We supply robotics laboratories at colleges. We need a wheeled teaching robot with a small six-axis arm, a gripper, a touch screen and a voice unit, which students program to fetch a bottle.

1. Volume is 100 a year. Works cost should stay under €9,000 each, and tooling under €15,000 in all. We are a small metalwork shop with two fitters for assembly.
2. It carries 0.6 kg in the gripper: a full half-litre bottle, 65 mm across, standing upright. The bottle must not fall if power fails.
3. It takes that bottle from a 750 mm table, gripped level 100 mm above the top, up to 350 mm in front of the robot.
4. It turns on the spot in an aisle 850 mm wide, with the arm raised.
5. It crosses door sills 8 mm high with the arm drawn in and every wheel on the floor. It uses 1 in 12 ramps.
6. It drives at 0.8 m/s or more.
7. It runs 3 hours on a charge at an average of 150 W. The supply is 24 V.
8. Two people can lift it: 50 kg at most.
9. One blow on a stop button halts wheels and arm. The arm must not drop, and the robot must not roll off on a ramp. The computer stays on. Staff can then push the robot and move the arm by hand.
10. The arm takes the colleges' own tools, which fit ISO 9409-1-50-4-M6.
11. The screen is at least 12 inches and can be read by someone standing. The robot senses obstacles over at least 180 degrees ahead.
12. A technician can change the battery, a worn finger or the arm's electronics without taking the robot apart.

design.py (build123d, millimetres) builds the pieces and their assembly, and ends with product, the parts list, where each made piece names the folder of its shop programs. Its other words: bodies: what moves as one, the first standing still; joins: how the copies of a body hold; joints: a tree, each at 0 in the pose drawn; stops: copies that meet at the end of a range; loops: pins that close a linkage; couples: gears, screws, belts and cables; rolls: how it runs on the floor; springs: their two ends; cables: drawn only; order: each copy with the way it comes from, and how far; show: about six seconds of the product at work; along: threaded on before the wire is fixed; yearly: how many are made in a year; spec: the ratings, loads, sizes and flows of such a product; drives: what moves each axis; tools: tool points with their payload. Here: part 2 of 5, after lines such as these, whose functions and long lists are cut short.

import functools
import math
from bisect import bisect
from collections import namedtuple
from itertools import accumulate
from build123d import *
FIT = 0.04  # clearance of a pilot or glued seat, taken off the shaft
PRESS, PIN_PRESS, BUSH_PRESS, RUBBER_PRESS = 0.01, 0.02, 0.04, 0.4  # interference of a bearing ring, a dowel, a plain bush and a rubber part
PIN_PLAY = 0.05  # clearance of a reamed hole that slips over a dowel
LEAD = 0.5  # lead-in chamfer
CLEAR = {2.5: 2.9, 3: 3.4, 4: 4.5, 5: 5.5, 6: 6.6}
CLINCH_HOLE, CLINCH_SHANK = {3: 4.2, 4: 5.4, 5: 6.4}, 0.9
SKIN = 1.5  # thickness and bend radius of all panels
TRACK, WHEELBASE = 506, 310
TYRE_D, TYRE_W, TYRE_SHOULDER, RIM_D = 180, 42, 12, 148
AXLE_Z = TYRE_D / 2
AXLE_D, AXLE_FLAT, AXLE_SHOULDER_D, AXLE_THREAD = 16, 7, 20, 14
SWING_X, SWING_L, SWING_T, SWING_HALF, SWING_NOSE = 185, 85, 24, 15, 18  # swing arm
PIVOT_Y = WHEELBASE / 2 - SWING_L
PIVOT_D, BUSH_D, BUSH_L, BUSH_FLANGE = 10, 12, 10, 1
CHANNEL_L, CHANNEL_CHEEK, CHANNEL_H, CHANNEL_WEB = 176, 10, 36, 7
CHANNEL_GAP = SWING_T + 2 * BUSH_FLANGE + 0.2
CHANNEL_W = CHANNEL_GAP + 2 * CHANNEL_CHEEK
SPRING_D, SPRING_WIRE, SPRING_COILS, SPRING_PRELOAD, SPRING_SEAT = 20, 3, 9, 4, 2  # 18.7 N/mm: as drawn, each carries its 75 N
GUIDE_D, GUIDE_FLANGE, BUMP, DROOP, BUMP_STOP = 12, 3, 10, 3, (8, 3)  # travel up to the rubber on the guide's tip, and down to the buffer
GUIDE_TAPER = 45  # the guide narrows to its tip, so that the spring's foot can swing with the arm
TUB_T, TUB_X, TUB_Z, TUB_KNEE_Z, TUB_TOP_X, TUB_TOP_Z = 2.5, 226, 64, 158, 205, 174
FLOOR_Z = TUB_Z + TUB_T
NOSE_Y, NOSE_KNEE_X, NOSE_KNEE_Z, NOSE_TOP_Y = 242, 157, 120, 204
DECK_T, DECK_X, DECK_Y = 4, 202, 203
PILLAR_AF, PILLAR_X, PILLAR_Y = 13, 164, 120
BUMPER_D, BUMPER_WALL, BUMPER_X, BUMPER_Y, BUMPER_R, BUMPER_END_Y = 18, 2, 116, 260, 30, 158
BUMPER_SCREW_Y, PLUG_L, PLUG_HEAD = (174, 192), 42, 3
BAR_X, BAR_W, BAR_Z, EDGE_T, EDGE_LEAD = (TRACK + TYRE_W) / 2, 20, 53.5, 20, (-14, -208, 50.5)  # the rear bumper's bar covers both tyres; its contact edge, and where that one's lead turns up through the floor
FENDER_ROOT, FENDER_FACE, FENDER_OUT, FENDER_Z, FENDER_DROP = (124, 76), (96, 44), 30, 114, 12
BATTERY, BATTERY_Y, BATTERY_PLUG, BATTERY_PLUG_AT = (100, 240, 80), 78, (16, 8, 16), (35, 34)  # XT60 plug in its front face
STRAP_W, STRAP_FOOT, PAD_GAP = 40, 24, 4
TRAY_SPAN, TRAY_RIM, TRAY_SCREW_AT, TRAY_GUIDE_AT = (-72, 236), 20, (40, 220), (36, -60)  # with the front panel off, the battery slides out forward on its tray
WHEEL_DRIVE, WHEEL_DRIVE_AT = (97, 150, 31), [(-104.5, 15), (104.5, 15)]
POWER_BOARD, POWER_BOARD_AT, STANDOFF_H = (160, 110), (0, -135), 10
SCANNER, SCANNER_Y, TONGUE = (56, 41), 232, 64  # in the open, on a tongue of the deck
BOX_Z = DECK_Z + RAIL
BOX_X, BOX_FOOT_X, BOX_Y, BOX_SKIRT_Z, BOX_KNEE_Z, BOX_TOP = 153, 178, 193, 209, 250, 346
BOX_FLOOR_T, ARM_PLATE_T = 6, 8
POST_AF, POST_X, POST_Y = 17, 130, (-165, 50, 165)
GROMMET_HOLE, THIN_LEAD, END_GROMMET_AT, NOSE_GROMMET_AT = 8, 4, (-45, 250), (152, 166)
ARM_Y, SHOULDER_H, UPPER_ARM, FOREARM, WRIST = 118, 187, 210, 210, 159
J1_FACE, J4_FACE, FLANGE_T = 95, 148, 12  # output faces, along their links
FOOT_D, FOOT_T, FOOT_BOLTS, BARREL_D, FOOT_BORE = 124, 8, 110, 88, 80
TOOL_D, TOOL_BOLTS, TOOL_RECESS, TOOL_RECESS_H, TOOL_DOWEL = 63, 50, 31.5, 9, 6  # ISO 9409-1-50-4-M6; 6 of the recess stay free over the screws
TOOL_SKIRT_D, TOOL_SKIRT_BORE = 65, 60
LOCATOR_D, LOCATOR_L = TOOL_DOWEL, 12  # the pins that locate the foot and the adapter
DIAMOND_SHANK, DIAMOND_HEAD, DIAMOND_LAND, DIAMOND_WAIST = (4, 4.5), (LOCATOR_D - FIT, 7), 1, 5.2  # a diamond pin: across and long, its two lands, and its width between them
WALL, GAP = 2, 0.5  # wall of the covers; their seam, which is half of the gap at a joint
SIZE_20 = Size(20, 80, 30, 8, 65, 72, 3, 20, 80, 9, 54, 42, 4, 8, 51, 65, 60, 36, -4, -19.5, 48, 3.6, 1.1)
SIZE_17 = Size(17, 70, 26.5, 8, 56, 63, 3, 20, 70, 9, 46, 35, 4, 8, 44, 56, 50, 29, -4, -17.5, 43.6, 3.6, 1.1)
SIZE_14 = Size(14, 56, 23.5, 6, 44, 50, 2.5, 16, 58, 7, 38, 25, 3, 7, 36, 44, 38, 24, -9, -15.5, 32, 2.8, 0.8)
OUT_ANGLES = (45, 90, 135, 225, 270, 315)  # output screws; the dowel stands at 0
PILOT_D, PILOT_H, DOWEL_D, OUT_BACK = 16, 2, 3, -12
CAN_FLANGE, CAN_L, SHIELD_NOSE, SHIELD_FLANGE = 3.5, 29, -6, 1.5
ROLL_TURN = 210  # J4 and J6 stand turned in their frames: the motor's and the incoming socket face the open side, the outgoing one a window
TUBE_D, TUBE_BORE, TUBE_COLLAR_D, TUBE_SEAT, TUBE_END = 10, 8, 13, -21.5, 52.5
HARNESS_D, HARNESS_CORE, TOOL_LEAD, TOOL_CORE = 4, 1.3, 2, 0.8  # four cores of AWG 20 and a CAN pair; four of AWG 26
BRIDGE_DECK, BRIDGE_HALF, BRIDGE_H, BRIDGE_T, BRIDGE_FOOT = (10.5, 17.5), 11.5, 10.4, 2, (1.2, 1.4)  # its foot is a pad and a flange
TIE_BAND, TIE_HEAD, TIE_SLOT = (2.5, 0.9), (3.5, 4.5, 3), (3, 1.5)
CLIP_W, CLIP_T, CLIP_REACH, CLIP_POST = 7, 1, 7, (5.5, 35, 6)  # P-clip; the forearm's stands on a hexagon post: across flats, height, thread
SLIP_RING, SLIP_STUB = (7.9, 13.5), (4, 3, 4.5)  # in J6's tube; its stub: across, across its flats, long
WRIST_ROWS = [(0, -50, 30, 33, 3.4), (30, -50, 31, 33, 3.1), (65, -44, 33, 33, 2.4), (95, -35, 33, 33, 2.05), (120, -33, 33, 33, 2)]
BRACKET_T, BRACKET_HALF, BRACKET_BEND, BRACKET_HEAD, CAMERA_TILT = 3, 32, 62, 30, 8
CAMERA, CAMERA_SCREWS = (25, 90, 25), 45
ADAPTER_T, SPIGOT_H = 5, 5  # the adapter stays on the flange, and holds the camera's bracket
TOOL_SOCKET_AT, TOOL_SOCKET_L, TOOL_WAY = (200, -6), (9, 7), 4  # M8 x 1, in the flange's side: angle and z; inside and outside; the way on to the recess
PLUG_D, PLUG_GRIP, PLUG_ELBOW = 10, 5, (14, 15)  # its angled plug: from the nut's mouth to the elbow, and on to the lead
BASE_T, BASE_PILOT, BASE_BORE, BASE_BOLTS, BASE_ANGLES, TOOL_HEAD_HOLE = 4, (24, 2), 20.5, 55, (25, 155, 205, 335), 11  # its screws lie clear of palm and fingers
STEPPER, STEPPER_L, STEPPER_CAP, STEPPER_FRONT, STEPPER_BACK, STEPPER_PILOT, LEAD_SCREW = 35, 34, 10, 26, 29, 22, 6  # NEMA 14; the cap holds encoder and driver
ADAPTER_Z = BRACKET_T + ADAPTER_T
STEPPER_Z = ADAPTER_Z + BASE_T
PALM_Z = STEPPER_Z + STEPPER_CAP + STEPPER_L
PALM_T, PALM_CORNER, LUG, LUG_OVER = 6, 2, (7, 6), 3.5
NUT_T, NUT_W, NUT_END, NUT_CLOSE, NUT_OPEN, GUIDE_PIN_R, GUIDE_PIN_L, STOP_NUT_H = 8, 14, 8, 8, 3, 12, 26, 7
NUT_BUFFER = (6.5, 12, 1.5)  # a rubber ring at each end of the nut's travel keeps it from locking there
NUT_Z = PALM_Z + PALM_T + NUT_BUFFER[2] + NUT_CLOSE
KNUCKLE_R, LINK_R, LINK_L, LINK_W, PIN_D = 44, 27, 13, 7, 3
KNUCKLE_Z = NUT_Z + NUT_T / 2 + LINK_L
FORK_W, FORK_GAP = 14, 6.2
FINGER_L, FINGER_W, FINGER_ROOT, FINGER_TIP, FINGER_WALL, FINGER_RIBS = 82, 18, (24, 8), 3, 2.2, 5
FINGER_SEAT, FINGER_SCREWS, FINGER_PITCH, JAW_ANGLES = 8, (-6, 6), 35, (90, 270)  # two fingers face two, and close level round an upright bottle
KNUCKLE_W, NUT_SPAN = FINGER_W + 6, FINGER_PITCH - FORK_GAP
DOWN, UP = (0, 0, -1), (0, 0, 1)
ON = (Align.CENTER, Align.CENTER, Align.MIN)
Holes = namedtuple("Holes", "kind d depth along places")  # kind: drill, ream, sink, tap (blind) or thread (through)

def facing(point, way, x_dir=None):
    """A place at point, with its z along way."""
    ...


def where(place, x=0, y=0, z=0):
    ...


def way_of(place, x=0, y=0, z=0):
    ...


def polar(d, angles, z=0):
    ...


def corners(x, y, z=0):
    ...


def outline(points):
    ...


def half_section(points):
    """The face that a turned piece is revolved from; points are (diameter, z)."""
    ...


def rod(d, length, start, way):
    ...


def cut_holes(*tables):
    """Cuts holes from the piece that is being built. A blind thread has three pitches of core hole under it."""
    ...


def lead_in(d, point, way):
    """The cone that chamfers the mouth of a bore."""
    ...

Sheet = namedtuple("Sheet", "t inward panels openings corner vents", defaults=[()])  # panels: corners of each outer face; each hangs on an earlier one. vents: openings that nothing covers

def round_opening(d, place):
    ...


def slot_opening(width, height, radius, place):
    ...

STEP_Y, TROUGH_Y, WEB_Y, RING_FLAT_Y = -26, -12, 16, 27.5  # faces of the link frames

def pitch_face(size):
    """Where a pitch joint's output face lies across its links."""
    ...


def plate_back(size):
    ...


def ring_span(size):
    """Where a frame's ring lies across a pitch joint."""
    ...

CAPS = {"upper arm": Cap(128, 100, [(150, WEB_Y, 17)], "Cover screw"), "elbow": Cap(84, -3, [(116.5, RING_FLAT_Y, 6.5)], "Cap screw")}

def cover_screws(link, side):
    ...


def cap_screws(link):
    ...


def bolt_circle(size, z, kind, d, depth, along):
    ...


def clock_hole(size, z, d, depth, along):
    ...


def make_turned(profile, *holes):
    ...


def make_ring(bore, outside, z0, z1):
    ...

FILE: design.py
def make_cable_tie():
    """Drawn tight round the harness and the bridge's deck, about the harness's middle."""
    with BuildPart() as tie:
        with BuildSketch(Plane.YZ):
            for more, mode in ((TIE_BAND[1], Mode.ADD), (0, Mode.SUBTRACT)):
                Circle(HARNESS_D / 2 + more, mode=mode)
                Rectangle(HARNESS_D + 2 * more, HARNESS_D / 2 + BRIDGE_T + more, align=(Align.CENTER, Align.MAX), mode=mode)
        extrude(amount=TIE_BAND[0] / 2, both=True)
        with Locations((0, (HARNESS_D + TIE_BAND[1]) / 2, -HARNESS_D / 2)):
            Box(*TIE_HEAD, align=(Align.CENTER, Align.MIN, Align.MIN))
    return tie.part


CLIP_EYE = Pos(CLIP_REACH, 0, HARNESS_D / 2 + CLIP_T)  # from a clip's screw to the middle of the harness, which runs along y


def make_harness_clip():
    eye = CLIP_EYE.position
    with BuildPart() as clip:
        with BuildSketch():
            Circle(CLIP_W / 2)
            Rectangle(CLIP_REACH, CLIP_W, align=(Align.MIN, Align.CENTER))
            Circle(CLEAR[3] / 2, mode=Mode.SUBTRACT)
        extrude(amount=2 * CLIP_T)
        add(rod(HARNESS_D + 2 * CLIP_T, CLIP_W, (eye.X, -CLIP_W / 2, eye.Z), (0, 1, 0)))
        add(rod(HARNESS_D, CLIP_W, (eye.X, -CLIP_W / 2, eye.Z), (0, 1, 0)), mode=Mode.SUBTRACT)
    return clip.part


POST_THREAD = Holes("tap", 3, CLIP_POST[2], DOWN, [(0, 0, CLIP_POST[1])])


def make_clip_post():
    across_flats, height, stud = CLIP_POST
    with BuildPart() as post:
        with BuildSketch():
            RegularPolygon(across_flats / 2, 6, major_radius=False)
        extrude(amount=height)
        add(rod(3, stud, (0, 0, 0), DOWN))
        cut_holes(POST_THREAD)
    return post.part


def make_slip_ring():
    """Its case is glued in J6's tube, and turns with the tool."""
    (d, length), bore = SLIP_RING, SLIP_STUB[0] + 0.1
    return make_turned(([(d, TUBE_END - length), (d, TUBE_END)], [(0, TUBE_END - length), (0, TUBE_END - length + 2), (bore, TUBE_END - length + 2), (bore, TUBE_END)]))


def make_slip_stub():
    (d, flats, length), start = SLIP_STUB, TUBE_END - SLIP_RING[1] + 2.1
    with BuildPart() as stub:
        add(rod(d, TUBE_END + length - start, (0, 0, start), UP))
        with Locations((0, 0, TUBE_END + 1)), GridLocations(0, flats + 1, 1, 2):
            Box(d, 1, length, align=ON, mode=Mode.SUBTRACT)
    return stub.part


def make_tool_fuse():
    """In its shrink sleeve, along x."""
    with BuildPart() as fuse:
        Cylinder(HARNESS_D / 2, BRIDGE_DECK[1] - BRIDGE_DECK[0], rotation=(0, 90, 0))
    return fuse.part


# ============================================================ arm frames
# Each is drawn in its link's axes: x along the link, y along the pitch axes.
def pitch_joint(x, size):
    return facing((x, size.seam, 0), (0, 1, 0), (1, 0, 0))


def roll_joint(face_x, size):
    return facing((face_x - size.length, 0, 0), (-1, 0, 0), (0, 0, 1))


def roll_seat(face_x):
    """Where the fixed part of J4 or J6 stands."""
    return roll_joint(face_x, SIZE_14) * Rot(0, 0, ROLL_TURN)


def moved(holes, place):
    return holes._replace(along=tuple(way_of(place, *holes.along)), places=[tuple(where(place, *p)) for p in holes.places])


def output_holes(size, joint, thickness=None, play=0):
    """Screw holes and dowel hole of a frame that sits on a joint's output."""
    face, thickness = -size.length, thickness or size.plate_t
    return [moved(h, joint) for h in (Holes("drill", CLEAR[size.out_screw], thickness, DOWN, polar(size.out_bolts, OUT_ANGLES, face)),
                                      Holes("ream", DOWEL_D + play, 5, DOWN, polar(size.out_bolts, [0], face)))]


def ring_threads(size, joint):
    return moved(bolt_circle(size, CAN_FLANGE, "thread", size.screw, size.ring_t, UP), joint)


def ring_dowel(size, joint):
    return moved(clock_hole(size, CAN_FLANGE, DOWEL_D, 5, UP), joint)


def seats(out_size, out_joint, size, joint):
    """The pilot bore on the last joint's output and the bore for the next joint's housing, with their lead-ins."""
    pilot, mouth = (where(out_joint, z=-out_size.length), way_of(out_joint, z=-1)), (where(joint, z=CAN_FLANGE), way_of(joint, z=1))
    return [rod(PILOT_D, out_size.plate_t, *pilot), lead_in(PILOT_D, *pilot), rod(size.can_d, size.ring_t, *mouth), lead_in(size.can_d, *mouth)]


def across(y):
    """A sketch plane at y whose axes are the link's x and z; it faces -y."""
    return Plane.XZ.offset(-y)


def tangent_outline(x, radius, far_x, far_half):
    """Corners of the straight flanks from a circle at x to an edge at far_x."""
    way = math.copysign(1, far_x - x)
    turn = math.atan2(far_half, abs(far_x - x)) + math.acos(radius / math.hypot(far_x - x, far_half))
    touch = (x + way * radius * math.cos(turn), radius * math.sin(turn))
    return [(touch[0], -touch[1]), (far_x, -far_half), (far_x, far_half), touch][:: int(way)]


# Where each frame's harness clip is screwed on: z points out of the frame, x toward the harness
CLIPS = {"shoulder": facing((-57, ring_span(SIZE_20)[1], CLIP_REACH), (0, 1, 0), DOWN), "upper arm": facing((136, WEB_Y, 15.5), (0, 1, 0), DOWN),
         "elbow": facing((28, plate_back(SIZE_17), -CLIP_REACH), (0, -1, 0), UP), "wrist": facing((27, plate_back(SIZE_14), -CLIP_REACH), (0, -1, 0), UP),
         "forearm": facing((-24, ring_span(SIZE_14)[1], 13), (0, 1, 0), DOWN) * Rot(0, 0, 35)}


def clip_thread(link, depth, kind="thread"):
    return Holes(kind, 3, depth, tuple(way_of(CLIPS[link], z=-1)), [tuple(CLIPS[link].position)])


# foot_w: across the foot's flats; base: where the upright begins, and half its width there
Tee = namedtuple("Tee", "link size foot_x foot_d foot_w base window")
SHOULDER_FRAME = Tee("shoulder", SIZE_20, J1_FACE - SHOULDER_H, 56, 56, (J1_FACE - SHOULDER_H + SIZE_20.plate_t, 28), 19)
FOREARM_FRAME = Tee("forearm", SIZE_14, J4_FACE - FOREARM, 38, 32, (J4_FACE - FOREARM, 26), 19)
WINDOW_W, WINDOW_R, PILOT_OVER = 15, 4.5, 5


def make_tee_frame(frame):
    """A round foot on a roll joint's output, and an upright with the ring for the next pitch joint."""
    size, below, above = frame.size, roll_joint(frame.foot_x, frame.size), pitch_joint(0, frame.size)
    top = frame.foot_x + size.plate_t
    with BuildPart() as piece:
        with BuildSketch(Plane.YZ.offset(frame.foot_x)):
            Circle(frame.foot_d / 2)
            Rectangle(frame.foot_d, frame.foot_w, mode=Mode.INTERSECT)
        extrude(amount=size.plate_t)
        with BuildSketch(across(ring_span(size)[1])):
            Circle(size.ring_d / 2)
            Polygon(*tangent_outline(0, size.ring_d / 2, *frame.base), align=None)
        extrude(amount=size.ring_t)
        with BuildSketch(across(ring_span(size)[1])):
            with Locations((top + frame.window / 2, 0)):
                RectangleRounded(frame.window, WINDOW_W, WINDOW_R)  # the harness crosses here
        extrude(amount=size.ring_t, mode=Mode.SUBTRACT)
        add(rod(PILOT_D, PILOT_OVER, (top, 0, 0), (1, 0, 0)), mode=Mode.SUBTRACT)
        add(seats(size, below, size, above), mode=Mode.SUBTRACT)
        cut_holes(*output_holes(size, below), ring_threads(size, above), ring_dowel(size, above), *tee_threads(frame))
    return piece.part


def tee_threads(frame):
    """For the covers and the harness clip."""
    return [*(cover_screws(frame.link, side)._replace(kind="thread", depth=frame.size.ring_t) for side in (-1, 1)), clip_thread(frame.link, frame.size.ring_t)]


BEAM_W, EAR_END, JOG, RING_START = 40, 44, (80, 88, 120), 172
BEAM_POCKETS = [(49, 78, 20, STEP_Y - 4), (125, 166, 22, ring_span(SIZE_17)[0] + 4)]  # from, to, width, floor
BEAM_WINDOW, BEAM_CLIP_THREAD = (97, 115, 16), clip_thread("upper arm", 6, "tap")


def make_upper_arm_frame():
    """A cranked beam: it lies on J2's output on the near side, and holds J3 on the far side."""
    near, far = pitch_joint(0, SIZE_20), pitch_joint(UPPER_ARM, SIZE_17)
    (back, front), tip, face, plate = ring_span(SIZE_17), UPPER_ARM + SIZE_17.ring_d, pitch_face(SIZE_20), plate_back(SIZE_20)
    with BuildPart() as piece:
        with BuildSketch(across(WEB_Y)):
            Circle(SIZE_20.out_d / 2)
            Polygon(*tangent_outline(0, SIZE_20.out_d / 2, JOG[2], BEAM_W / 2), align=None)
            Polygon(*tangent_outline(UPPER_ARM, SIZE_17.ring_d / 2, JOG[2], BEAM_W / 2), align=None)
            with Locations((UPPER_ARM, 0)):
                Circle(SIZE_17.ring_d / 2)
        extrude(amount=WEB_Y - plate)
        crank = [(-EAR_END, plate), (JOG[1], plate), (JOG[1], STEP_Y), (JOG[2], STEP_Y), (JOG[2], back), (tip, back), (tip, front), (RING_START, front),
                 (RING_START, WEB_Y), (JOG[0], WEB_Y), (JOG[0], TROUGH_Y), (EAR_END, TROUGH_Y), (EAR_END, face), (-EAR_END, face)]
        extrude(outline(crank), BEAM_W, both=True, mode=Mode.INTERSECT)
        for x0, x1, width, floor in [*BEAM_POCKETS, (*BEAM_WINDOW, plate)]:
            with BuildSketch(across(WEB_Y)):
                with Locations(((x0 + x1) / 2, 0)):
                    RectangleRounded(x1 - x0, width, 6.5)
            extrude(amount=WEB_Y - floor, mode=Mode.SUBTRACT)
        add(seats(SIZE_20, near, SIZE_17, far), mode=Mode.SUBTRACT)
        cut_holes(*output_holes(SIZE_20, near), ring_threads(SIZE_17, far), ring_dowel(SIZE_17, far), cover_screws("upper arm", -1), cover_screws("upper arm", 1),
                  cap_screws("upper arm"), BEAM_CLIP_THREAD)
    return piece.part


Spoon = namedtuple("Spoon", "link size face_x riser_w")
ELBOW_FRAME = Spoon("elbow", SIZE_17, J4_FACE, 36)
WRIST_FRAME = Spoon("wrist", SIZE_14, WRIST - FLANGE_T, 32)
TROUGH_L, SPOON_RING_L, RISER_L, SLOT_W, FLARE_Y = 55.5, 9, 12, 9, -24.5
TROUGH_WINDOW = (28, 20, 4.5)  # before the outgoing socket: from the trough's floor on, across, corners
TROUGH_HALF = math.sqrt((SIZE_14.ring_d / 2) ** 2 - TROUGH_Y**2)


def spoon_stations(frame):
    """Where riser, trough and ring begin, and the ring's face."""
    face = frame.face_x - SIZE_14.length - CAN_FLANGE
    floor = face - SPOON_RING_L - TROUGH_L
    return floor - RISER_L, floor, face - SPOON_RING_L, face


def spoon_threads(frame):
    return ring_threads(SIZE_14, roll_seat(frame.face_x))._replace(kind="tap", depth=8)


def spoon_cap_threads(frame):
    """Through a flat on the ring."""
    return cap_screws(frame.link)._replace(kind="thread")


def make_spoon_frame(frame):
    """A plate on a pitch joint's output, a trough beside the next motor, and the ring for that roll joint."""
    size, near, far = frame.size, pitch_joint(0, frame.size), roll_seat(frame.face_x)
    (riser, floor, _, face), flare = spoon_stations(frame), frame.riser_w / 2 + 1.5
    with BuildPart() as piece:
        with BuildSketch(Plane.YZ.offset(floor)):
            Circle(SIZE_14.ring_d / 2)
            Circle(SIZE_14.can_d / 2, mode=Mode.SUBTRACT)
            if frame.link in CAPS:
                with Locations((RING_FLAT_Y, 0)):
                    Rectangle(SIZE_14.ring_d, SIZE_14.ring_d, align=(Align.MIN, Align.CENTER), mode=Mode.SUBTRACT)
        extrude(amount=face - floor)
        with Locations((floor, TROUGH_Y, 0)):
            Box(TROUGH_L, SIZE_14.ring_d, SIZE_14.ring_d, align=(Align.MIN, Align.MIN, Align.CENTER), mode=Mode.SUBTRACT)
        with BuildSketch(across(TROUGH_Y)):
            Circle(size.out_d / 2)
            Polygon(*tangent_outline(0, size.out_d / 2, floor, frame.riser_w / 2), align=None)
        extrude(amount=TROUGH_Y - plate_back(size))
        with Locations((riser, pitch_face(size), 0)):
            Box(2 * riser, size.out_d, 2 * size.out_d, align=(Align.MAX, Align.MIN, Align.CENTER), mode=Mode.SUBTRACT)
        with BuildSketch(across(TROUGH_Y)):
            Polygon((riser, -flare), (floor, -TROUGH_HALF), (floor, TROUGH_HALF), (riser, flare), align=None)
        extrude(amount=TROUGH_Y - FLARE_Y)
        with BuildSketch(across(TROUGH_Y)):
            with Locations((riser + 8, 0)):
                SlotOverall(32, SLOT_W)  # the harness crosses here
            with Locations((floor + TROUGH_WINDOW[0] / 2 + 2, 0)):
                RectangleRounded(*TROUGH_WINDOW)
        extrude(amount=SIZE_14.ring_d, mode=Mode.SUBTRACT)
        add(seats(size, near, SIZE_14, far), mode=Mode.SUBTRACT)
        cut_holes(*output_holes(size, near), spoon_threads(frame), ring_dowel(SIZE_14, far), cover_screws(frame.link, -1), cover_screws(frame.link, 1), spoon_cap_threads(frame),
                  clip_thread(frame.link, size.plate_t))
    return piece.part


FOOT_TOP = J1_FACE - SIZE_20.length - CAN_FLANGE
J1_ON_FOOT = facing((0, 0, FOOT_TOP + CAN_FLANGE), DOWN, (1, 0, 0))
FOOT_SCREWS = Holes("drill", CLEAR[6], FOOT_T, DOWN, polar(FOOT_BOLTS, (45, 135, 225, 315), FOOT_T))
FOOT_DOWELS = Holes("ream", LOCATOR_D, FOOT_T, DOWN, polar(FOOT_BOLTS, (0, 180), FOOT_T))


def foot_profile():
    seat, ring_z = SIZE_20.can_d, FOOT_TOP - SIZE_20.ring_t
    outside = [(FOOT_D, 0), (FOOT_D, FOOT_T - 1), (FOOT_D - 2, FOOT_T), (BARREL_D + 8, FOOT_T), (BARREL_D, FOOT_T + 14), (BARREL_D, FOOT_TOP - LEAD), (BARREL_D - 2 * LEAD, FOOT_TOP)]
    return outside, [(FOOT_BORE, 0), (FOOT_BORE, ring_z), (seat, ring_z), (seat, FOOT_TOP - LEAD), (seat + 2 * LEAD, FOOT_TOP)]


def make_arm_foot():
    return make_turned(foot_profile(), FOOT_SCREWS, FOOT_DOWELS, ring_threads(SIZE_20, J1_ON_FOOT), ring_dowel(SIZE_20, J1_ON_FOOT))


# ============================================================ tool flange and gripper
# Drawn from the flange's face: z along the tool, x toward the camera.
J6_ON_TOOL = facing((0, 0, -FLANGE_T - SIZE_14.length), DOWN, (1, 0, 0))
TOOL_THREADS = Holes("thread", 6, FLANGE_T, DOWN, polar(TOOL_BOLTS, (0, 90, 180, 270)))
TOOL_PIN = Holes("ream", TOOL_DOWEL, FLANGE_T, DOWN, polar(TOOL_BOLTS, [45]))
TOOL_WEB = FLANGE_T - TOOL_RECESS_H
TOOL_SOCKET = Rot(0, 0, TOOL_SOCKET_AT[0]) * facing((TOOL_D / 2, 0, TOOL_SOCKET_AT[1]), (1, 0, 0), UP)
TOOL_HOLES = [TOOL_THREADS, TOOL_PIN, *output_holes(SIZE_14, J6_ON_TOOL, TOOL_WEB, PIN_PLAY),
              *(moved(Holes(*hole, DOWN, [(0, 0, 0)]), TOOL_SOCKET) for hole in (("drill", TOOL_WAY, (TOOL_D - TOOL_RECESS) / 2 + 0.3), ("tap", 8, TOOL_SOCKET_L[0] + 1.5)))]


def tool_flange_profile():
    rim = WRIST_ROWS[-1][0] + 2 * GAP - WRIST
    outside = [(TOOL_SKIRT_D, rim), (TOOL_SKIRT_D, -FLANGE_T - 4), (TOOL_D, -FLANGE_T + 2), (TOOL_D, -1), (TOOL_D - 2, 0)]
    inside = [(TOOL_SKIRT_BORE, rim), (TOOL_SKIRT_BORE, -FLANGE_T - 8), (TOOL_SKIRT_BORE - 3, -FLANGE_T), (PILOT_D + 2 * LEAD, -FLANGE_T), (PILOT_D, LEAD - FLANGE_T),
              (PILOT_D, -TOOL_RECESS_H), (TOOL_RECESS, -TOOL_RECESS_H), (TOOL_RECESS, -LEAD), (TOOL_RECESS + 2 * LEAD, 0)]
    return outside, inside


def make_tool_flange():
    return make_turned(tool_flange_profile(), *TOOL_HOLES)


def make_tool_socket():
    """It is set with threadlocker, with its key toward the tool."""
    inside, outside = TOOL_SOCKET_L
    return make_turned(([(8, -inside), (8, outside)], [(0, -inside), (0, 1), (5.5, 1), (5.5, outside)]))


def make_tool_plug():
    """Along z from the mouth of its nut; its lead leaves along x."""
    elbow, tail = PLUG_ELBOW
    with BuildPart() as plug:
        add(make_turned(([(PLUG_D, 0), (PLUG_D, 8), (PLUG_D - 1, 8), (PLUG_D - 1, elbow + 3), (PLUG_D - 3, elbow + 4.5)], [(8, 0), (8, PLUG_GRIP), (0, PLUG_GRIP), (0, elbow + 4.5)])))
        add(Solid.make_cone(3.8, 2.8, tail, Plane((0, 0, elbow), z_dir=(1, 0, 0))))
    return plug.part


BASE_THREADS = Holes("thread", 3, ADAPTER_T, DOWN, polar(BASE_BOLTS, BASE_ANGLES, ADAPTER_Z))
ADAPTER_HOLES = [Holes("drill", CLEAR[6], ADAPTER_T, UP, polar(TOOL_BOLTS, (0, 90, 180, 270), BRACKET_T)),
                 Holes("ream", DIAMOND_SHANK[0] - PIN_PRESS, ADAPTER_T, UP, polar(TOOL_BOLTS, [45], BRACKET_T)), BASE_THREADS]


def adapter_profile():
    spigot, pilot = TOOL_RECESS - FIT, BASE_PILOT[0]
    outside = [(spigot - 2 * LEAD, -SPIGOT_H), (spigot, LEAD - SPIGOT_H), (spigot, BRACKET_T), (TOOL_D, BRACKET_T), (TOOL_D, ADAPTER_Z - LEAD), (TOOL_D - 2 * LEAD, ADAPTER_Z)]
    inside = [(pilot, -SPIGOT_H), (pilot, ADAPTER_Z - LEAD), (pilot + 2 * LEAD, ADAPTER_Z)]
    return outside, inside


def make_adapter():
    return make_turned(adapter_profile(), *ADAPTER_HOLES)


STEPPER_BACK_SCREWS = Holes("sink", 3, BASE_T, UP, corners(STEPPER_BACK / 2, STEPPER_BACK / 2, ADAPTER_Z))
BASE_HOLES = [STEPPER_BACK_SCREWS, Holes("drill", CLEAR[3], BASE_T, UP, BASE_THREADS.places), Holes("drill", TOOL_HEAD_HOLE, BASE_T, UP, polar(TOOL_BOLTS, (0, 90, 180, 270), ADAPTER_Z))]


def gripper_base_profile():
    pilot, z = BASE_PILOT[0] - FIT, ADAPTER_Z - BASE_PILOT[1]
    outside = [(pilot - 2 * LEAD, z), (pilot, z + LEAD), (pilot, ADAPTER_Z), (TOOL_D, ADAPTER_Z), (TOOL_D, STEPPER_Z - LEAD), (TOOL_D - 2 * LEAD, STEPPER_Z)]
    return outside, [(BASE_BORE, z), (BASE_BORE, STEPPER_Z)]


def make_gripper_base():
    """The gripper is built on it at the bench; it goes over the heads of the adapter's screws, which clock it."""
    return make_turned(gripper_base_profile(), *BASE_HOLES)


BRACKET_HEAD_AT = Pos(BRACKET_BEND, 0, 0) * Rot(0, -CAMERA_TILT, 0) * Pos(BRACKET_HEAD / 2 + 1, 0, 0)
CAMERA_HOLES = [BRACKET_HEAD_AT * Pos(0, i * CAMERA_SCREWS / 2, 0) for i in (-1, 1)]
CAMERA_BRACKET = Sheet(BRACKET_T, UP, [
    [(BRACKET_BEND, -28, 0), (BRACKET_BEND, 28, 0), (13, BRACKET_HALF, 0), (-13, BRACKET_HALF, 0), (-BRACKET_HALF, 13, 0), (-BRACKET_HALF, -13, 0), (-13, -BRACKET_HALF, 0), (13, -BRACKET_HALF, 0)],
    [(BRACKET_BEND, -28, 0), (BRACKET_BEND, 28, 0), *(where(BRACKET_HEAD_AT, BRACKET_HEAD / 2 - 3, y) for y in (28, -28))]],
    [round_opening(TOOL_RECESS + 0.5, Pos()), *(round_opening(CLEAR[6], Pos(p)) for p in TOOL_THREADS.places + TOOL_PIN.places),
     *(round_opening(CLEAR[3], p) for p in CAMERA_HOLES)], 5)


def make_camera():
    with BuildPart() as camera:
        with BuildSketch():
            RectangleRounded(CAMERA[0], CAMERA[1], 11)
        extrude(amount=CAMERA[2])
        with BuildSketch(Plane.XY.offset(CAMERA[2])):
            with Locations((0, -32), (0, -14), (0, 10), (0, 32)):
                Circle(5)
        extrude(amount=-1, mode=Mode.SUBTRACT)
        cut_holes(CAMERA_THREADS)
    return camera.part


CAMERA_THREADS = Holes("tap", 3, 4, UP, [(0, i * CAMERA_SCREWS / 2, 0) for i in (-1, 1)])
STEPPER_THREADS = [Holes("tap", 3, 6, DOWN, corners(STEPPER_FRONT / 2, STEPPER_FRONT / 2, PALM_Z)), Holes("tap", 3, 7, UP, corners(STEPPER_BACK / 2, STEPPER_BACK / 2, STEPPER_Z))]
STOP_NUT_Z = NUT_Z + NUT_T + NUT_BUFFER[2] + NUT_OPEN
LEAD_SCREW_END = STOP_NUT_Z + STOP_NUT_H + 1.5


def make_stepper():
    with BuildPart() as motor:
        with BuildSketch(Plane.XY.offset(PALM_Z)):
            RectangleRounded(STEPPER, STEPPER, 3)
        extrude(amount=-STEPPER_L)
        with BuildSketch(Plane.XY.offset(STEPPER_Z)):
            RectangleRounded(STEPPER - 0.6, STEPPER - 0.6, 3)
        extrude(amount=STEPPER_CAP)
        with Locations((0, 0, PALM_Z)):
            Cylinder((STEPPER_PILOT - FIT) / 2, 2, align=ON)
        revolve(half_section([(0, PALM_Z - 24), (16.2, PALM_Z - 24), (16.2, PALM_Z - 6), (6.1, PALM_Z - 6), (6.1, PALM_Z + 2), (0, PALM_Z + 2)]), Axis.Z, mode=Mode.SUBTRACT)
        cut_holes(*STEPPER_THREADS)
    return motor.part


def make_lead_screw():
    z0, z1, end = PALM_Z - 23.9, PALM_Z - 6.1, LEAD_SCREW_END
    return make_turned(([(16, z0), (16, z1), (LEAD_SCREW, z1), (LEAD_SCREW, end)], [(0, z0), (0, end)]))


def jaw_pins(d, radius, z, length, middles=(0,)):
    """Pin holes on both sides, square to the fingers' planes; each is drilled from outside."""
    return [moved(Holes("ream", d, length, (0, -math.copysign(1, y), 0), [(radius, y + math.copysign(length / 2, y), z)]), Rot(0, 0, a)) for a in JAW_ANGLES for y in middles]


FINGER_YS = (-FINGER_PITCH / 2, FINGER_PITCH / 2)
FINGER_PLANES = [Rot(0, 0, a) * Pos(0, y, 0) for a in JAW_ANGLES for y in FINGER_YS]  # x points away from the tool's middle
PIN_RUN, PIN_TIGHT = PIN_D + PIN_PLAY, PIN_D - PIN_PRESS  # reamed to run on a pin, or to hold it
PALM_SCREWS = Holes("sink", 3, PALM_T, DOWN, corners(STEPPER_FRONT / 2, STEPPER_FRONT / 2, PALM_Z + PALM_T))
PALM_HOLES = [PALM_SCREWS, Holes("ream", PIN_TIGHT, PALM_T, DOWN, [(0, GUIDE_PIN_R, PALM_Z + PALM_T)]), Holes("drill", 8, PALM_T, DOWN, [(0, 0, PALM_Z + PALM_T)])]
PALM_PINS = jaw_pins(PIN_RUN, KNUCKLE_R, KNUCKLE_Z, LUG[1], FINGER_YS)


def make_palm():
    """A plate on the motor's face, with a lug at each corner."""
    with BuildPart() as palm:
        with BuildSketch(Plane.XY.offset(PALM_Z)):
            RectangleRounded(FINGER_PITCH + LUG[1] + PALM_CORNER, 2 * KNUCKLE_R + LUG[0] + PALM_CORNER, PALM_CORNER)
        extrude(amount=PALM_T)
        with BuildSketch(Plane.XY.offset(PALM_Z)):
            with Locations(*(plane * Pos(KNUCKLE_R, 0) for plane in FINGER_PLANES)):
                Rectangle(*LUG)
        extrude(amount=KNUCKLE_Z + LUG_OVER - PALM_Z)
        add(rod(STEPPER_PILOT, 2, (0, 0, PALM_Z), UP), mode=Mode.SUBTRACT)
        cut_holes(*PALM_HOLES, *PALM_PINS)
    return palm.part


NUT_HOLES = [Holes("thread", LEAD_SCREW, NUT_T, DOWN, [(0, 0, NUT_Z + NUT_T)]), Holes("ream", PIN_RUN, NUT_T, DOWN, [(0, GUIDE_PIN_R, NUT_Z + NUT_T)])]
NUT_PINS = jaw_pins(PIN_TIGHT, LINK_R, NUT_Z + NUT_T / 2, NUT_SPAN)


def make_gripper_nut():
    """A bar with a cross head at each end, whose two pins carry a link each; a pin in the palm keeps it from turning"""
    with BuildPart() as nut:
        with BuildSketch(Plane.XY.offset(NUT_Z)) as plan:
            Rectangle(NUT_W, 2 * LINK_R)
            with GridLocations(0, 2 * LINK_R, 1, 2):
                Rectangle(NUT_SPAN, NUT_END)
            fillet([v for v in plan.vertices() if abs(v.X) < NUT_W / 2 + FIT], 3.5)
        extrude(amount=NUT_T)
        cut_holes(*NUT_HOLES, *NUT_PINS)
    return nut.part


LINK_HOLES = Holes("ream", PIN_RUN, LUG[1], DOWN, [(i * LINK_L / 2, 0, LUG[1]) for i in (-1, 1)])


def make_finger_link():
    with BuildPart() as link:
        with BuildSketch():
            SlotCenterToCenter(LINK_L, LINK_W)
        extrude(amount=LUG[1])
        cut_holes(LINK_HOLES)
    return link.part


KNUCKLE_IN, KNUCKLE_BACK, KNUCKLE_WEB = LINK_R - KNUCKLE_R - 4, -4.5, 5.5
FINGER_SCREW_Z = FINGER_SEAT + FINGER_ROOT[1] / 2
KNUCKLE_PINS = Holes("ream", PIN_TIGHT, FORK_W, (0, -1, 0), [(x, FORK_W / 2, 0) for x in (0, LINK_R - KNUCKLE_R)])
KNUCKLE_SCREWS = Holes("drill", CLEAR[3], KNUCKLE_W, (0, -1, 0), [(x, KNUCKLE_W / 2, FINGER_SCREW_Z) for x in FINGER_SCREWS])


def make_knuckle():
    """Drawn about its pivot: x away from the tool's axis. One fork takes lug and link, the other the finger's root."""
    root, top = FINGER_ROOT[0] / 2, FINGER_SEAT + FINGER_ROOT[1]
    with BuildPart() as knuckle:
        with BuildSketch(Plane.YZ.offset(KNUCKLE_IN)):
            with Locations((0, KNUCKLE_BACK)):
                Rectangle(FORK_W, KNUCKLE_WEB - KNUCKLE_BACK, align=(Align.CENTER, Align.MIN))
            with Locations((0, KNUCKLE_WEB)):
                Rectangle(KNUCKLE_W, top - KNUCKLE_WEB, align=(Align.CENTER, Align.MIN))
                Rectangle(FORK_GAP, top, align=(Align.CENTER, Align.MAX), mode=Mode.SUBTRACT)
            with Locations((0, FINGER_SEAT)):
                Rectangle(FINGER_W, top, align=(Align.CENTER, Align.MIN), mode=Mode.SUBTRACT)
        extrude(amount=root - KNUCKLE_IN)
        side = [(KNUCKLE_IN, KNUCKLE_BACK), (-KNUCKLE_BACK, KNUCKLE_BACK), (-KNUCKLE_BACK, KNUCKLE_WEB), (root, KNUCKLE_WEB), (root, top), (-root, top), (-root, FINGER_SEAT), (KNUCKLE_IN, FINGER_SEAT)]
        extrude(outline([(x, 0, z) for x, z in side]), KNUCKLE_W, both=True, mode=Mode.INTERSECT)
        cut_holes(KNUCKLE_PINS, KNUCKLE_SCREWS)
    return knuckle.part


def finger_half(y):
    """Half of a finger's thickness, so far from its root."""
    return (FINGER_TIP + (FINGER_ROOT[0] - FINGER_TIP) * (FINGER_L - y) / (FINGER_L - FINGER_ROOT[1])) / 2


def make_finger():
    """A fin ray, lying flat: two skins joined by ribs, which curl round what they press on. The ribs are"""
    (width, root), tip = FINGER_ROOT, FINGER_TIP / 2
    cell = (FINGER_L - root - 8) / (FINGER_RIBS + 1)
    with BuildPart() as finger:
        with BuildSketch():
            Polygon((-width / 2, 0), (width / 2, 0), (width / 2, root), (tip, FINGER_L), (-tip, FINGER_L), (-width / 2, root), align=None)
            for k in range(FINGER_RIBS + 1):
                y0, y1 = root + k * cell, root + (k + 1) * cell - FINGER_WALL
                Polygon(*((i * (finger_half(y) - FINGER_WALL), y) for i, y in ((-1, y0), (1, y0), (1, y1), (-1, y1))), align=None, mode=Mode.SUBTRACT)
            with Locations(*((x, root / 2) for x in FINGER_SCREWS)):
                Circle(CLEAR[3] / 2, mode=Mode.SUBTRACT)
            with Locations((0, root / 2)):
                RectangleRounded(4, 4, 1, mode=Mode.SUBTRACT)
        extrude(amount=FINGER_W / 2, both=True)
    return finger.part


# ============================================================ wheels and suspension
WHEEL_OUT = TRACK / 2 - SWING_X - SWING_T / 2  # from the swing arm's face to the tyre's middle
AXLE_TAIL = 9


def make_hub_stator():
    """Along z from the swing arm's outer face."""
    mid, end = WHEEL_OUT, -SWING_T - AXLE_TAIL
    outside = [(AXLE_THREAD, end), (AXLE_THREAD, 1 - SWING_T), (AXLE_D - FIT, 1 - SWING_T), (AXLE_D - FIT, 0), (AXLE_SHOULDER_D, 0), (AXLE_SHOULDER_D, mid - 10),
               (116, mid - 10), (116, mid + 8), (AXLE_SHOULDER_D, mid + 8), (AXLE_SHOULDER_D, mid + 14)]
    with BuildPart() as stator:
        add(make_turned((outside, [(7, end), (7, mid), (0, mid), (0, mid + 14)])))
        with Locations((AXLE_FLAT, 0, 0)):
            Box(2, AXLE_D, SWING_T - 1, align=(Align.MIN, Align.CENTER, Align.MAX), mode=Mode.SUBTRACT)
    return stator.part

def make_hub_rotor():
    """About the tyre's middle."""
    half, seat, bore = TYRE_W / 2, RIM_D - FIT, AXLE_SHOULDER_D + 0.1
    with BuildPart() as rotor:
        revolve(half_section([(bore, -18), (RIM_D - 16, -18), (RIM_D - 10, -half - 2), (RIM_D + 6, -half - 2), (RIM_D + 6, -half), (seat, -half), (seat, half - 1), (RIM_D - 10, half - 1),
                              (RIM_D - 20, 16), (56, 16), (44, half - 1), (0, half - 1), (0, 14.1), (bore, 14.1), (bore, 8.1), (117, 8.1), (117, -10.1), (bore, -10.1)]), Axis.Z)
        with BuildSketch(Plane.XY.offset(16)):
            with PolarLocations(45, 6):
                SlotOverall(26, 18)
        extrude(amount=-4, mode=Mode.SUBTRACT)
    return rotor.part


TREAD_GROOVE, TREAD_GROOVE_AT = (3, 1), 5


def make_tyre():
    with BuildPart() as tyre:
        with BuildSketch(Plane.XZ) as section:
            with Locations((RIM_D / 2, 0)):
                Rectangle((TYRE_D - RIM_D) / 2, TYRE_W, align=(Align.MIN, Align.CENTER))
            fillet(section.vertices().group_by(Axis.X)[-1], TYRE_SHOULDER)
            with Locations((TYRE_D / 2, TREAD_GROOVE_AT), (TYRE_D / 2, -TREAD_GROOVE_AT)):
                Rectangle(2 * TREAD_GROOVE[1], TREAD_GROOVE[0], mode=Mode.SUBTRACT)
        revolve(axis=Axis.Z)
    return tyre.part


SET_SCREW_HOLE = Holes("thread", 6, SWING_NOSE - AXLE_FLAT + 1, (-1, 0, 0), [(SWING_L + SWING_NOSE, 0, 0)])
SWING_BORES = [Holes("ream", d, SWING_T, DOWN, [(x, 0, SWING_T / 2)]) for x, d in ((0, BUSH_D), (SWING_L, AXLE_D))]
SPRING_POCKET = Holes("drill", SPRING_D + 0.5, SPRING_SEAT, (0, -1, 0), [(SWING_L, SWING_HALF, 0)])


def make_swing_arm():
    """x from the pivot to the axle, y up"""
    with BuildPart() as arm:
        with BuildSketch() as side:
            Circle(SWING_HALF - 2)
            Polygon(*tangent_outline(0, SWING_HALF - 2, SWING_L - SWING_NOSE, SWING_HALF), align=None)
            with Locations((SWING_L, 0)):
                Rectangle(2 * SWING_NOSE, 2 * SWING_HALF)
            fillet(side.vertices().group_by(Axis.X)[-1], 4)
            with Locations((SWING_L / 2, 0)):
                SlotOverall(50, 14, mode=Mode.SUBTRACT)
        extrude(amount=SWING_T / 2, both=True)
        cut_holes(*SWING_BORES, SET_SCREW_HOLE, SPRING_POCKET)
        add([lead_in(h.d, h.places[0], DOWN) for h in SWING_BORES], mode=Mode.SUBTRACT)
    return arm.part


CHANNEL_SECTION = [(i * x, z) for i in (-1, 1) for x, z in [(CHANNEL_GAP / 2, CHANNEL_WEB), (CHANNEL_GAP / 2, CHANNEL_H), (CHANNEL_W / 2, CHANNEL_H), (CHANNEL_W / 2, 0)][::-i]]
CHANNEL_PIVOTS = Holes("ream", PIVOT_D, CHANNEL_W, (1, 0, 0), [(-CHANNEL_W / 2, j * PIVOT_Y, AXLE_Z - FLOOR_Z) for j in (-1, 1)])
CHANNEL_THREADS = Holes("tap", 5, 11, UP, corners((CHANNEL_W - CHANNEL_CHEEK) / 2, PIVOT_Y - 14))


def make_pivot_channel():
    """Carries the two swing arms of one side"""
    with BuildPart() as channel:
        extrude(outline([(x, 0, z) for x, z in CHANNEL_SECTION]), CHANNEL_L / 2, both=True)
        cut_holes(CHANNEL_PIVOTS, CHANNEL_THREADS)
    return channel.part


PIN_GROOVE = (8, CHANNEL_W + 0.2, 1.05)  # for an E-clip DIN 6799 8: diameter, start, width


def pivot_pin_profile():
    d, (groove, start, width), end = PIVOT_D - FIT, PIN_GROOVE, CHANNEL_W + 4
    return [(13, -3), (14, -2.5), (14, 0), (d, 0), (d, start), (groove, start), (groove, start + width), (d, start + width), (d, end - LEAD), (d - 2 * LEAD, end)], [(0, -3), (0, end)]


def make_pivot_pin():
    return make_turned(pivot_pin_profile())


SPRING_FOOT_Z = AXLE_Z + SWING_HALF - SPRING_SEAT
SPRING_L = TUB_TOP_Z - GUIDE_FLANGE - SPRING_FOOT_Z
GUIDE_THREAD = Holes("tap", 5, 10, DOWN, [(0, 0, 0)])


def make_spring():
    return make_ring(SPRING_D - 2 * SPRING_WIRE, SPRING_D, 0, SPRING_L)


def spring_guide_profile():
    tip = SPRING_FOOT_Z + BUMP + BUMP_STOP[1] - TUB_TOP_Z
    return [(BUMP_STOP[0], tip), (GUIDE_D, tip + GUIDE_TAPER), (GUIDE_D, -GUIDE_FLANGE), (SPRING_D + 2, -GUIDE_FLANGE), (SPRING_D + 2, 0)], [(0, tip), (0, 0)]


def make_spring_guide():
    return make_turned(spring_guide_profile(), GUIDE_THREAD)


def pillar_threads(length, thread):
    return [Holes("tap", thread, 3 * thread, way, [(0, 0, z)]) for z, way in ((0, UP), (length, DOWN))]


PILLAR, POST = (PILLAR_AF, TUB_TOP_Z - FLOOR_Z, 5), (POST_AF, BOX_TOP - ARM_PLATE_T - BOX_Z - BOX_FLOOR_T, 6)


def make_pillar(across_flats, length, thread):
    with BuildPart() as pillar:
        with BuildSketch():
            RegularPolygon(across_flats / 2, 6, major_radius=False)
        extrude(amount=length)
        cut_holes(*pillar_threads(length, thread))
    return pillar.part


# ============================================================ chassis; folded pieces are drawn in the robot's axes
SLOPE = (NOSE_Y - NOSE_TOP_Y) / (TUB_TOP_Z - NOSE_KNEE_Z)
CORNER_Y = NOSE_TOP_Y + SLOPE * (TUB_TOP_Z - TUB_KNEE_Z)
END_FLANGE_Y, END_FLANGE_X, END_FLANGE_Z, LIP_X, LIP_Y, END_GAP = NOSE_Y - SKIN, 150, 94, 178, 122, 3.5
LIP_RELIEF = 2.2  # beside its lip the tub's side ends short of the bend
BAND_SCREWS = {"rear": [(x, 82) for x in (-135, 0, 135)], "front": [(x, 82) for x in (-135, -75, 75, 135)]}
DOOR_X = 60  # the front flange leaves a door for the battery
DECK_SCREW_X, END_LIP_X, END_LIP_Y = 188, 198, 180  # the deck's screws lie beside the box, so an end panel comes off by itself
SIDE_LIP_NUTS, END_LIP_NUTS = corners(DECK_SCREW_X, 70, TUB_TOP_Z), corners(DECK_SCREW_X, END_LIP_Y + 10, TUB_TOP_Z)
PILLARS = corners(PILLAR_X, PILLAR_Y)
BUMPER_NUTS = [p for y in BUMPER_SCREW_Y for p in corners(BUMPER_X, y, TUB_Z)]
TRAY_Z, TRAY_X, STRAP_Y = FLOOR_Z + SKIN, BATTERY[0] / 2 + 2 * SKIN, BATTERY[1] / 2 + SKIN + 1
STRAP_STUDS = [(0, BATTERY_Y + j * (STRAP_Y + STRAP_FOOT / 2), FLOOR_Z) for j in (-1, 1)]
TRAY_SCREWS, TRAY_GUIDES = ([(i * x, y, FLOOR_Z) for i in (-1, 1)] for x, y in (TRAY_SCREW_AT, TRAY_GUIDE_AT))
BATTERY_TOP = TRAY_Z + BATTERY[2]
BATTERY_SOCKET = facing((BATTERY_PLUG_AT[0], BATTERY[1] / 2, BATTERY_PLUG_AT[1]), (0, 1, 0), (1, 0, 0))
POWER_BOARD_HOLES = [(i * (POWER_BOARD[0] / 2 - 5), j * (POWER_BOARD[1] / 2 - 5), 0) for j in (-1, 1) for i in (-1, 0, 1)]
FENDER_SCREWS = [(y, FENDER_Z + 4) for y in (-30, 30)]
SIDES = [Rot(0, 0, 0), Rot(0, 0, 180)]  # as drawn, and turned to the other side or end
DRIVE_THREADS = Holes("tap", 4, 8, UP, corners(WHEEL_DRIVE[0] / 2 - 8, WHEEL_DRIVE[1] / 2 - 8))


def shifted(places, at):
    return [(x + at[0], y + at[1], z) for x, y, z in places]


CHANNEL_SCREWS = [p for i in (1, -1) for p in shifted(CHANNEL_THREADS.places, (i * SWING_X, 0))]
DRIVE_SCREWS = [p for at in WHEEL_DRIVE_AT for p in shifted(DRIVE_THREADS.places, at)]


def tub_sheet():
    y0, y1, y2 = NOSE_Y - END_GAP, CORNER_Y - END_GAP, NOSE_TOP_Y - END_GAP
    flanges = [(-1, -END_FLANGE_X, END_FLANGE_X), (1, -END_FLANGE_X, -DOOR_X), (1, DOOR_X, END_FLANGE_X)]
    rim = END_FLANGE_Y - 2 * TUB_T - GAP  # beside the flanges the floor ends short of their bends
    tabs = lambda end: [p for j, x0, x1 in flanges if j == end for p in ((x0, rim), (x0, END_FLANGE_Y), (x1, END_FLANGE_Y), (x1, rim))]
    floor = [(x, j * y, TUB_Z) for j in (-1, 1) for x, y in [(-TUB_X, rim), *tabs(j), (TUB_X, rim)][::-j]]
    brim = Vector(TUB_TOP_X, 0, TUB_TOP_Z) + Vector(TUB_X - TUB_TOP_X, 0, TUB_KNEE_Z - TUB_TOP_Z).normalized() * LIP_RELIEF
    beside_lip = lambda j: [brim + (0, j * y2, 0), brim + (0, j * LIP_Y, 0), (TUB_TOP_X, j * LIP_Y, TUB_TOP_Z)][::j]
    side = [[(TUB_X, -y0, TUB_Z), (TUB_X, y0, TUB_Z), (TUB_X, y1, TUB_KNEE_Z), (TUB_X, -y1, TUB_KNEE_Z)],
            [(TUB_X, -y1, TUB_KNEE_Z), (TUB_X, y1, TUB_KNEE_Z), *beside_lip(1), *beside_lip(-1)],
            [(TUB_TOP_X, -LIP_Y, TUB_TOP_Z), (TUB_TOP_X, LIP_Y, TUB_TOP_Z), (LIP_X, LIP_Y, TUB_TOP_Z), (LIP_X, -LIP_Y, TUB_TOP_Z)]]
    ends = [[(x, j * END_FLANGE_Y, z) for x, z in ((x0, TUB_Z), (x1, TUB_Z), (x1, END_FLANGE_Z), (x0, END_FLANGE_Z))] for j, x0, x1 in flanges]
    in_floor = [(CLEAR[5], PILLARS + CHANNEL_SCREWS), (CLEAR[4], DRIVE_SCREWS), (CLINCH_HOLE[4], TRAY_SCREWS + TRAY_GUIDES), (CLINCH_HOLE[5], BUMPER_NUTS),
                (CLINCH_HOLE[3], shifted(POWER_BOARD_HOLES, POWER_BOARD_AT)), (GROMMET_HOLE, [EDGE_LEAD])]
    openings = [round_opening(d, Pos(x, y, TUB_Z)) for d, places in in_floor for x, y, _ in places] + [round_opening(CLINCH_HOLE[4], Pos(p)) for p in SIDE_LIP_NUTS]
    axle_slots = []
    for turn, band in zip(SIDES, BAND_SCREWS.values()):
        wall = lambda y, z: turn * facing((TUB_X, y, z), (1, 0, 0), (0, 1, 0))
        axle_slots += [slot_opening(AXLE_SHOULDER_D + 4, 38, 11, wall(j * WHEELBASE / 2, AXLE_Z + 3)) for j in (-1, 1)]
        openings += [round_opening(CLEAR[3], wall(*p)) for p in FENDER_SCREWS]
        openings += [round_opening(CLINCH_HOLE[4], turn * facing((x, -END_FLANGE_Y, z), (0, -1, 0))) for x, z in band]
    return Sheet(TUB_T, UP, [floor, *ends, *([where(turn, *p) for p in panel] for panel in side for turn in SIDES)], openings, 3, axle_slots)


def on_slope(x, z):
    """A place on the rear panel's slope; its z points out."""
    return facing((x, -NOSE_TOP_Y - SLOPE * (TUB_TOP_Z - z), z), (0, -1, SLOPE), (1, 0, 0))


def on_band(x, z):
    return facing((x, -NOSE_Y, z), (0, -1, 0), (1, 0, 0))


# Round fittings: thread, length behind the panel, and the (diameter, z) outline of what stands in front
Fitting = namedtuple("Fitting", "thread behind front")
STOP_BUTTON = Fitting(22, 42, [(28, 0), (28, 7), (18, 8), (18, 14), (33, 15), (33, 20), (27, 24), (14, 26)])
PUSH_BUTTON = Fitting(16, 26, [(19, 0), (19, 1), (17, 2), (12, 2), (12, 3)])
CHARGE_SOCKET = Fitting(16, 20, [(25, 0), (25, 3), (22, 4), (22, 9), (20, 10)])
ROUND_SOCKET = Fitting(20, 16, [(28, 0), (28, 2), (20, 2), (20, 9), (16, 9), (16, 2)])
DATA_SOCKET = Fitting(16, 22, [(21, 0), (21, 3), (12, 3), (12, 0.5)])
ANTENNA_SOCKET = Fitting(8, 10, [(11, 0), (11, 8)])
SERVICE_JACK = Fitting(8, 14, [(11, 0), (11, 2), (6, 2), (6, -4)])
RELEASE_SWITCH = Fitting(16, 30, [(20, 0), (20, 3), (16, 4), (14, 14)])
CONTROL_Z, LEGEND_D, LEGEND_T = 147, 38, 0.5
CONTROLS = {"charge": on_slope(-182, 153), "stop": on_slope(-135, CONTROL_Z), "power": on_slope(-80, CONTROL_Z), "meter": on_slope(-4, CONTROL_Z),
            "supply": on_slope(59, CONTROL_Z), "signal": on_slope(108, CONTROL_Z), "reset": on_slope(148, CONTROL_Z), "ports": on_band(87, 106), "jack": on_band(52, 106)}
METER, PORTS = (54, 26, 18), (44, 9, 16)  # cut-out and depth of the two snap-in fittings
FACET_RELIEF = (2, 0.8)  # open seam between facet and band
GRILLE_HOLE, GRILLE_PITCH, GRILLE_RINGS = 4, 6, 2  # a round grille in each rear facet


def grille(facet):
    """Rings of holes about the middle of a triangle."""
    a, b, c = map(Vector, facet)
    middle = facing((a + b + c) / 3, (b - a).cross(c - a), c - a)
    spots = [(0, 0, 0), *(p for k in range(1, GRILLE_RINGS + 1) for p in polar(2 * k * GRILLE_PITCH, range(0, 360, 60 // k)))]
    return [round_opening(GRILLE_HOLE, middle * Pos(p)) for p in spots]


def nose_sheet(end, openings=()):
    """The rear or front panel: slope, lip under the deck, band and two facets."""
    top, corner, knee = (TUB_TOP_X, -NOSE_TOP_Y, TUB_TOP_Z), (TUB_X, -CORNER_Y, TUB_KNEE_Z), (NOSE_KNEE_X, -NOSE_Y, NOSE_KNEE_Z)
    foot, left = (TUB_X, -NOSE_Y, TUB_Z), lambda p: (-p[0], *p[1:])
    lip = [(x, y, TUB_TOP_Z) for x, y in ((-END_LIP_X, -NOSE_TOP_Y), (END_LIP_X, -NOSE_TOP_Y), (END_LIP_X, -END_LIP_Y), (-END_LIP_X, -END_LIP_Y))]
    facet = [corner, *(tuple(Vector(p) + (Vector(corner) - Vector(p)).normalized() * relief) for p, relief in zip((knee, foot), FACET_RELIEF))]
    panels = [[top, corner, knee, left(knee), left(corner), left(top)], lip, [knee, left(knee), left(foot), foot], facet, [left(p) for p in facet]]
    fixings = [round_opening(CLINCH_HOLE[4], Pos(p)) for p in END_LIP_NUTS[:2]] + [round_opening(CLEAR[4], on_band(*p)) for p in BAND_SCREWS[end]]
    grilles = [hole for face in panels[-2:] for hole in grille(face) if end == "rear"]
    return Sheet(SKIN, (0, 1, -SLOPE), panels, [*fixings, *openings], 2, grilles)


def rear_panel_sheet():
    rounds = {"charge": CHARGE_SOCKET, "stop": STOP_BUTTON, "power": PUSH_BUTTON, "supply": ROUND_SOCKET, "signal": ROUND_SOCKET, "reset": PUSH_BUTTON, "jack": SERVICE_JACK}
    return nose_sheet("rear", [round_opening(f.thread + 0.3, CONTROLS[name]) for name, f in rounds.items()] + [round_opening(GROMMET_HOLE, on_slope(*NOSE_GROMMET_AT))]
                      + [slot_opening(w + 0.3, h + 0.3, 0.8, CONTROLS[name]) for name, (w, h, _) in (("meter", METER), ("ports", PORTS))])


def front_panel_sheet():
    return nose_sheet("front")


def make_fitting(f):
    return make_turned(([(f.thread - 2, -f.behind), (f.thread - 2, -9), (f.thread, -9), (f.thread, 0), *f.front], [(0, -f.behind), (0, f.front[-1][1])]))


def make_snap_fitting(width, height, depth, windows):
    with BuildPart() as fitting:
        with BuildSketch():
            RectangleRounded(width + 4, height + 4, 1.5)
        extrude(amount=2)
        with BuildSketch():
            RectangleRounded(width, height, 0.8)
        extrude(amount=-depth)
        for i in (-1, 1):
            extrude(outline([(i * width / 2, 0, -SKIN), (i * (width / 2 + 0.6), 0, -SKIN), (i * width / 2, 0, -SKIN - 4)]), 2.5, both=True)
        with BuildSketch(Plane.XY.offset(2)):
            with GridLocations(width / windows, 0, windows, 1):
                Rectangle(width / windows - 7, height - 3)
        extrude(amount=-1.2, mode=Mode.SUBTRACT)
    return fitting.part


def make_round_plug():
    """From the socket's mouth."""
    return make_turned(([(23, -6), (23, 4), (18, 5), (18, 19), (14, 24)], [(20, -6), (20, 0), (GREY_LEAD, 0), (GREY_LEAD, 24)]))


def make_socket_cap():
    return make_turned(([(23, -6), (23, 6), (20, 8)], [(20, -6), (20, 0), (0, 0), (0, 8)]))


def make_plate(width, length, thickness, radius, *holes):
    with BuildPart() as plate:
        with BuildSketch():
            RectangleRounded(width, length, radius)
        extrude(amount=thickness)
        cut_holes(*holes)
    return plate.part


def through(d, thickness, places):
    return Holes("drill", d, thickness, UP, [(x, y, 0) for x, y, *_ in places])


SPRINGS = corners(SWING_X, WHEELBASE / 2)
SCANNER_THREADS = Holes("tap", 3, 6, UP, corners(21.5, 21.5))
SCANNER_SCREWS = Holes("sink", 3, DECK_T, UP, shifted(SCANNER_THREADS.places, (0, SCANNER_Y)))  # flush, so that the front panel slides past them
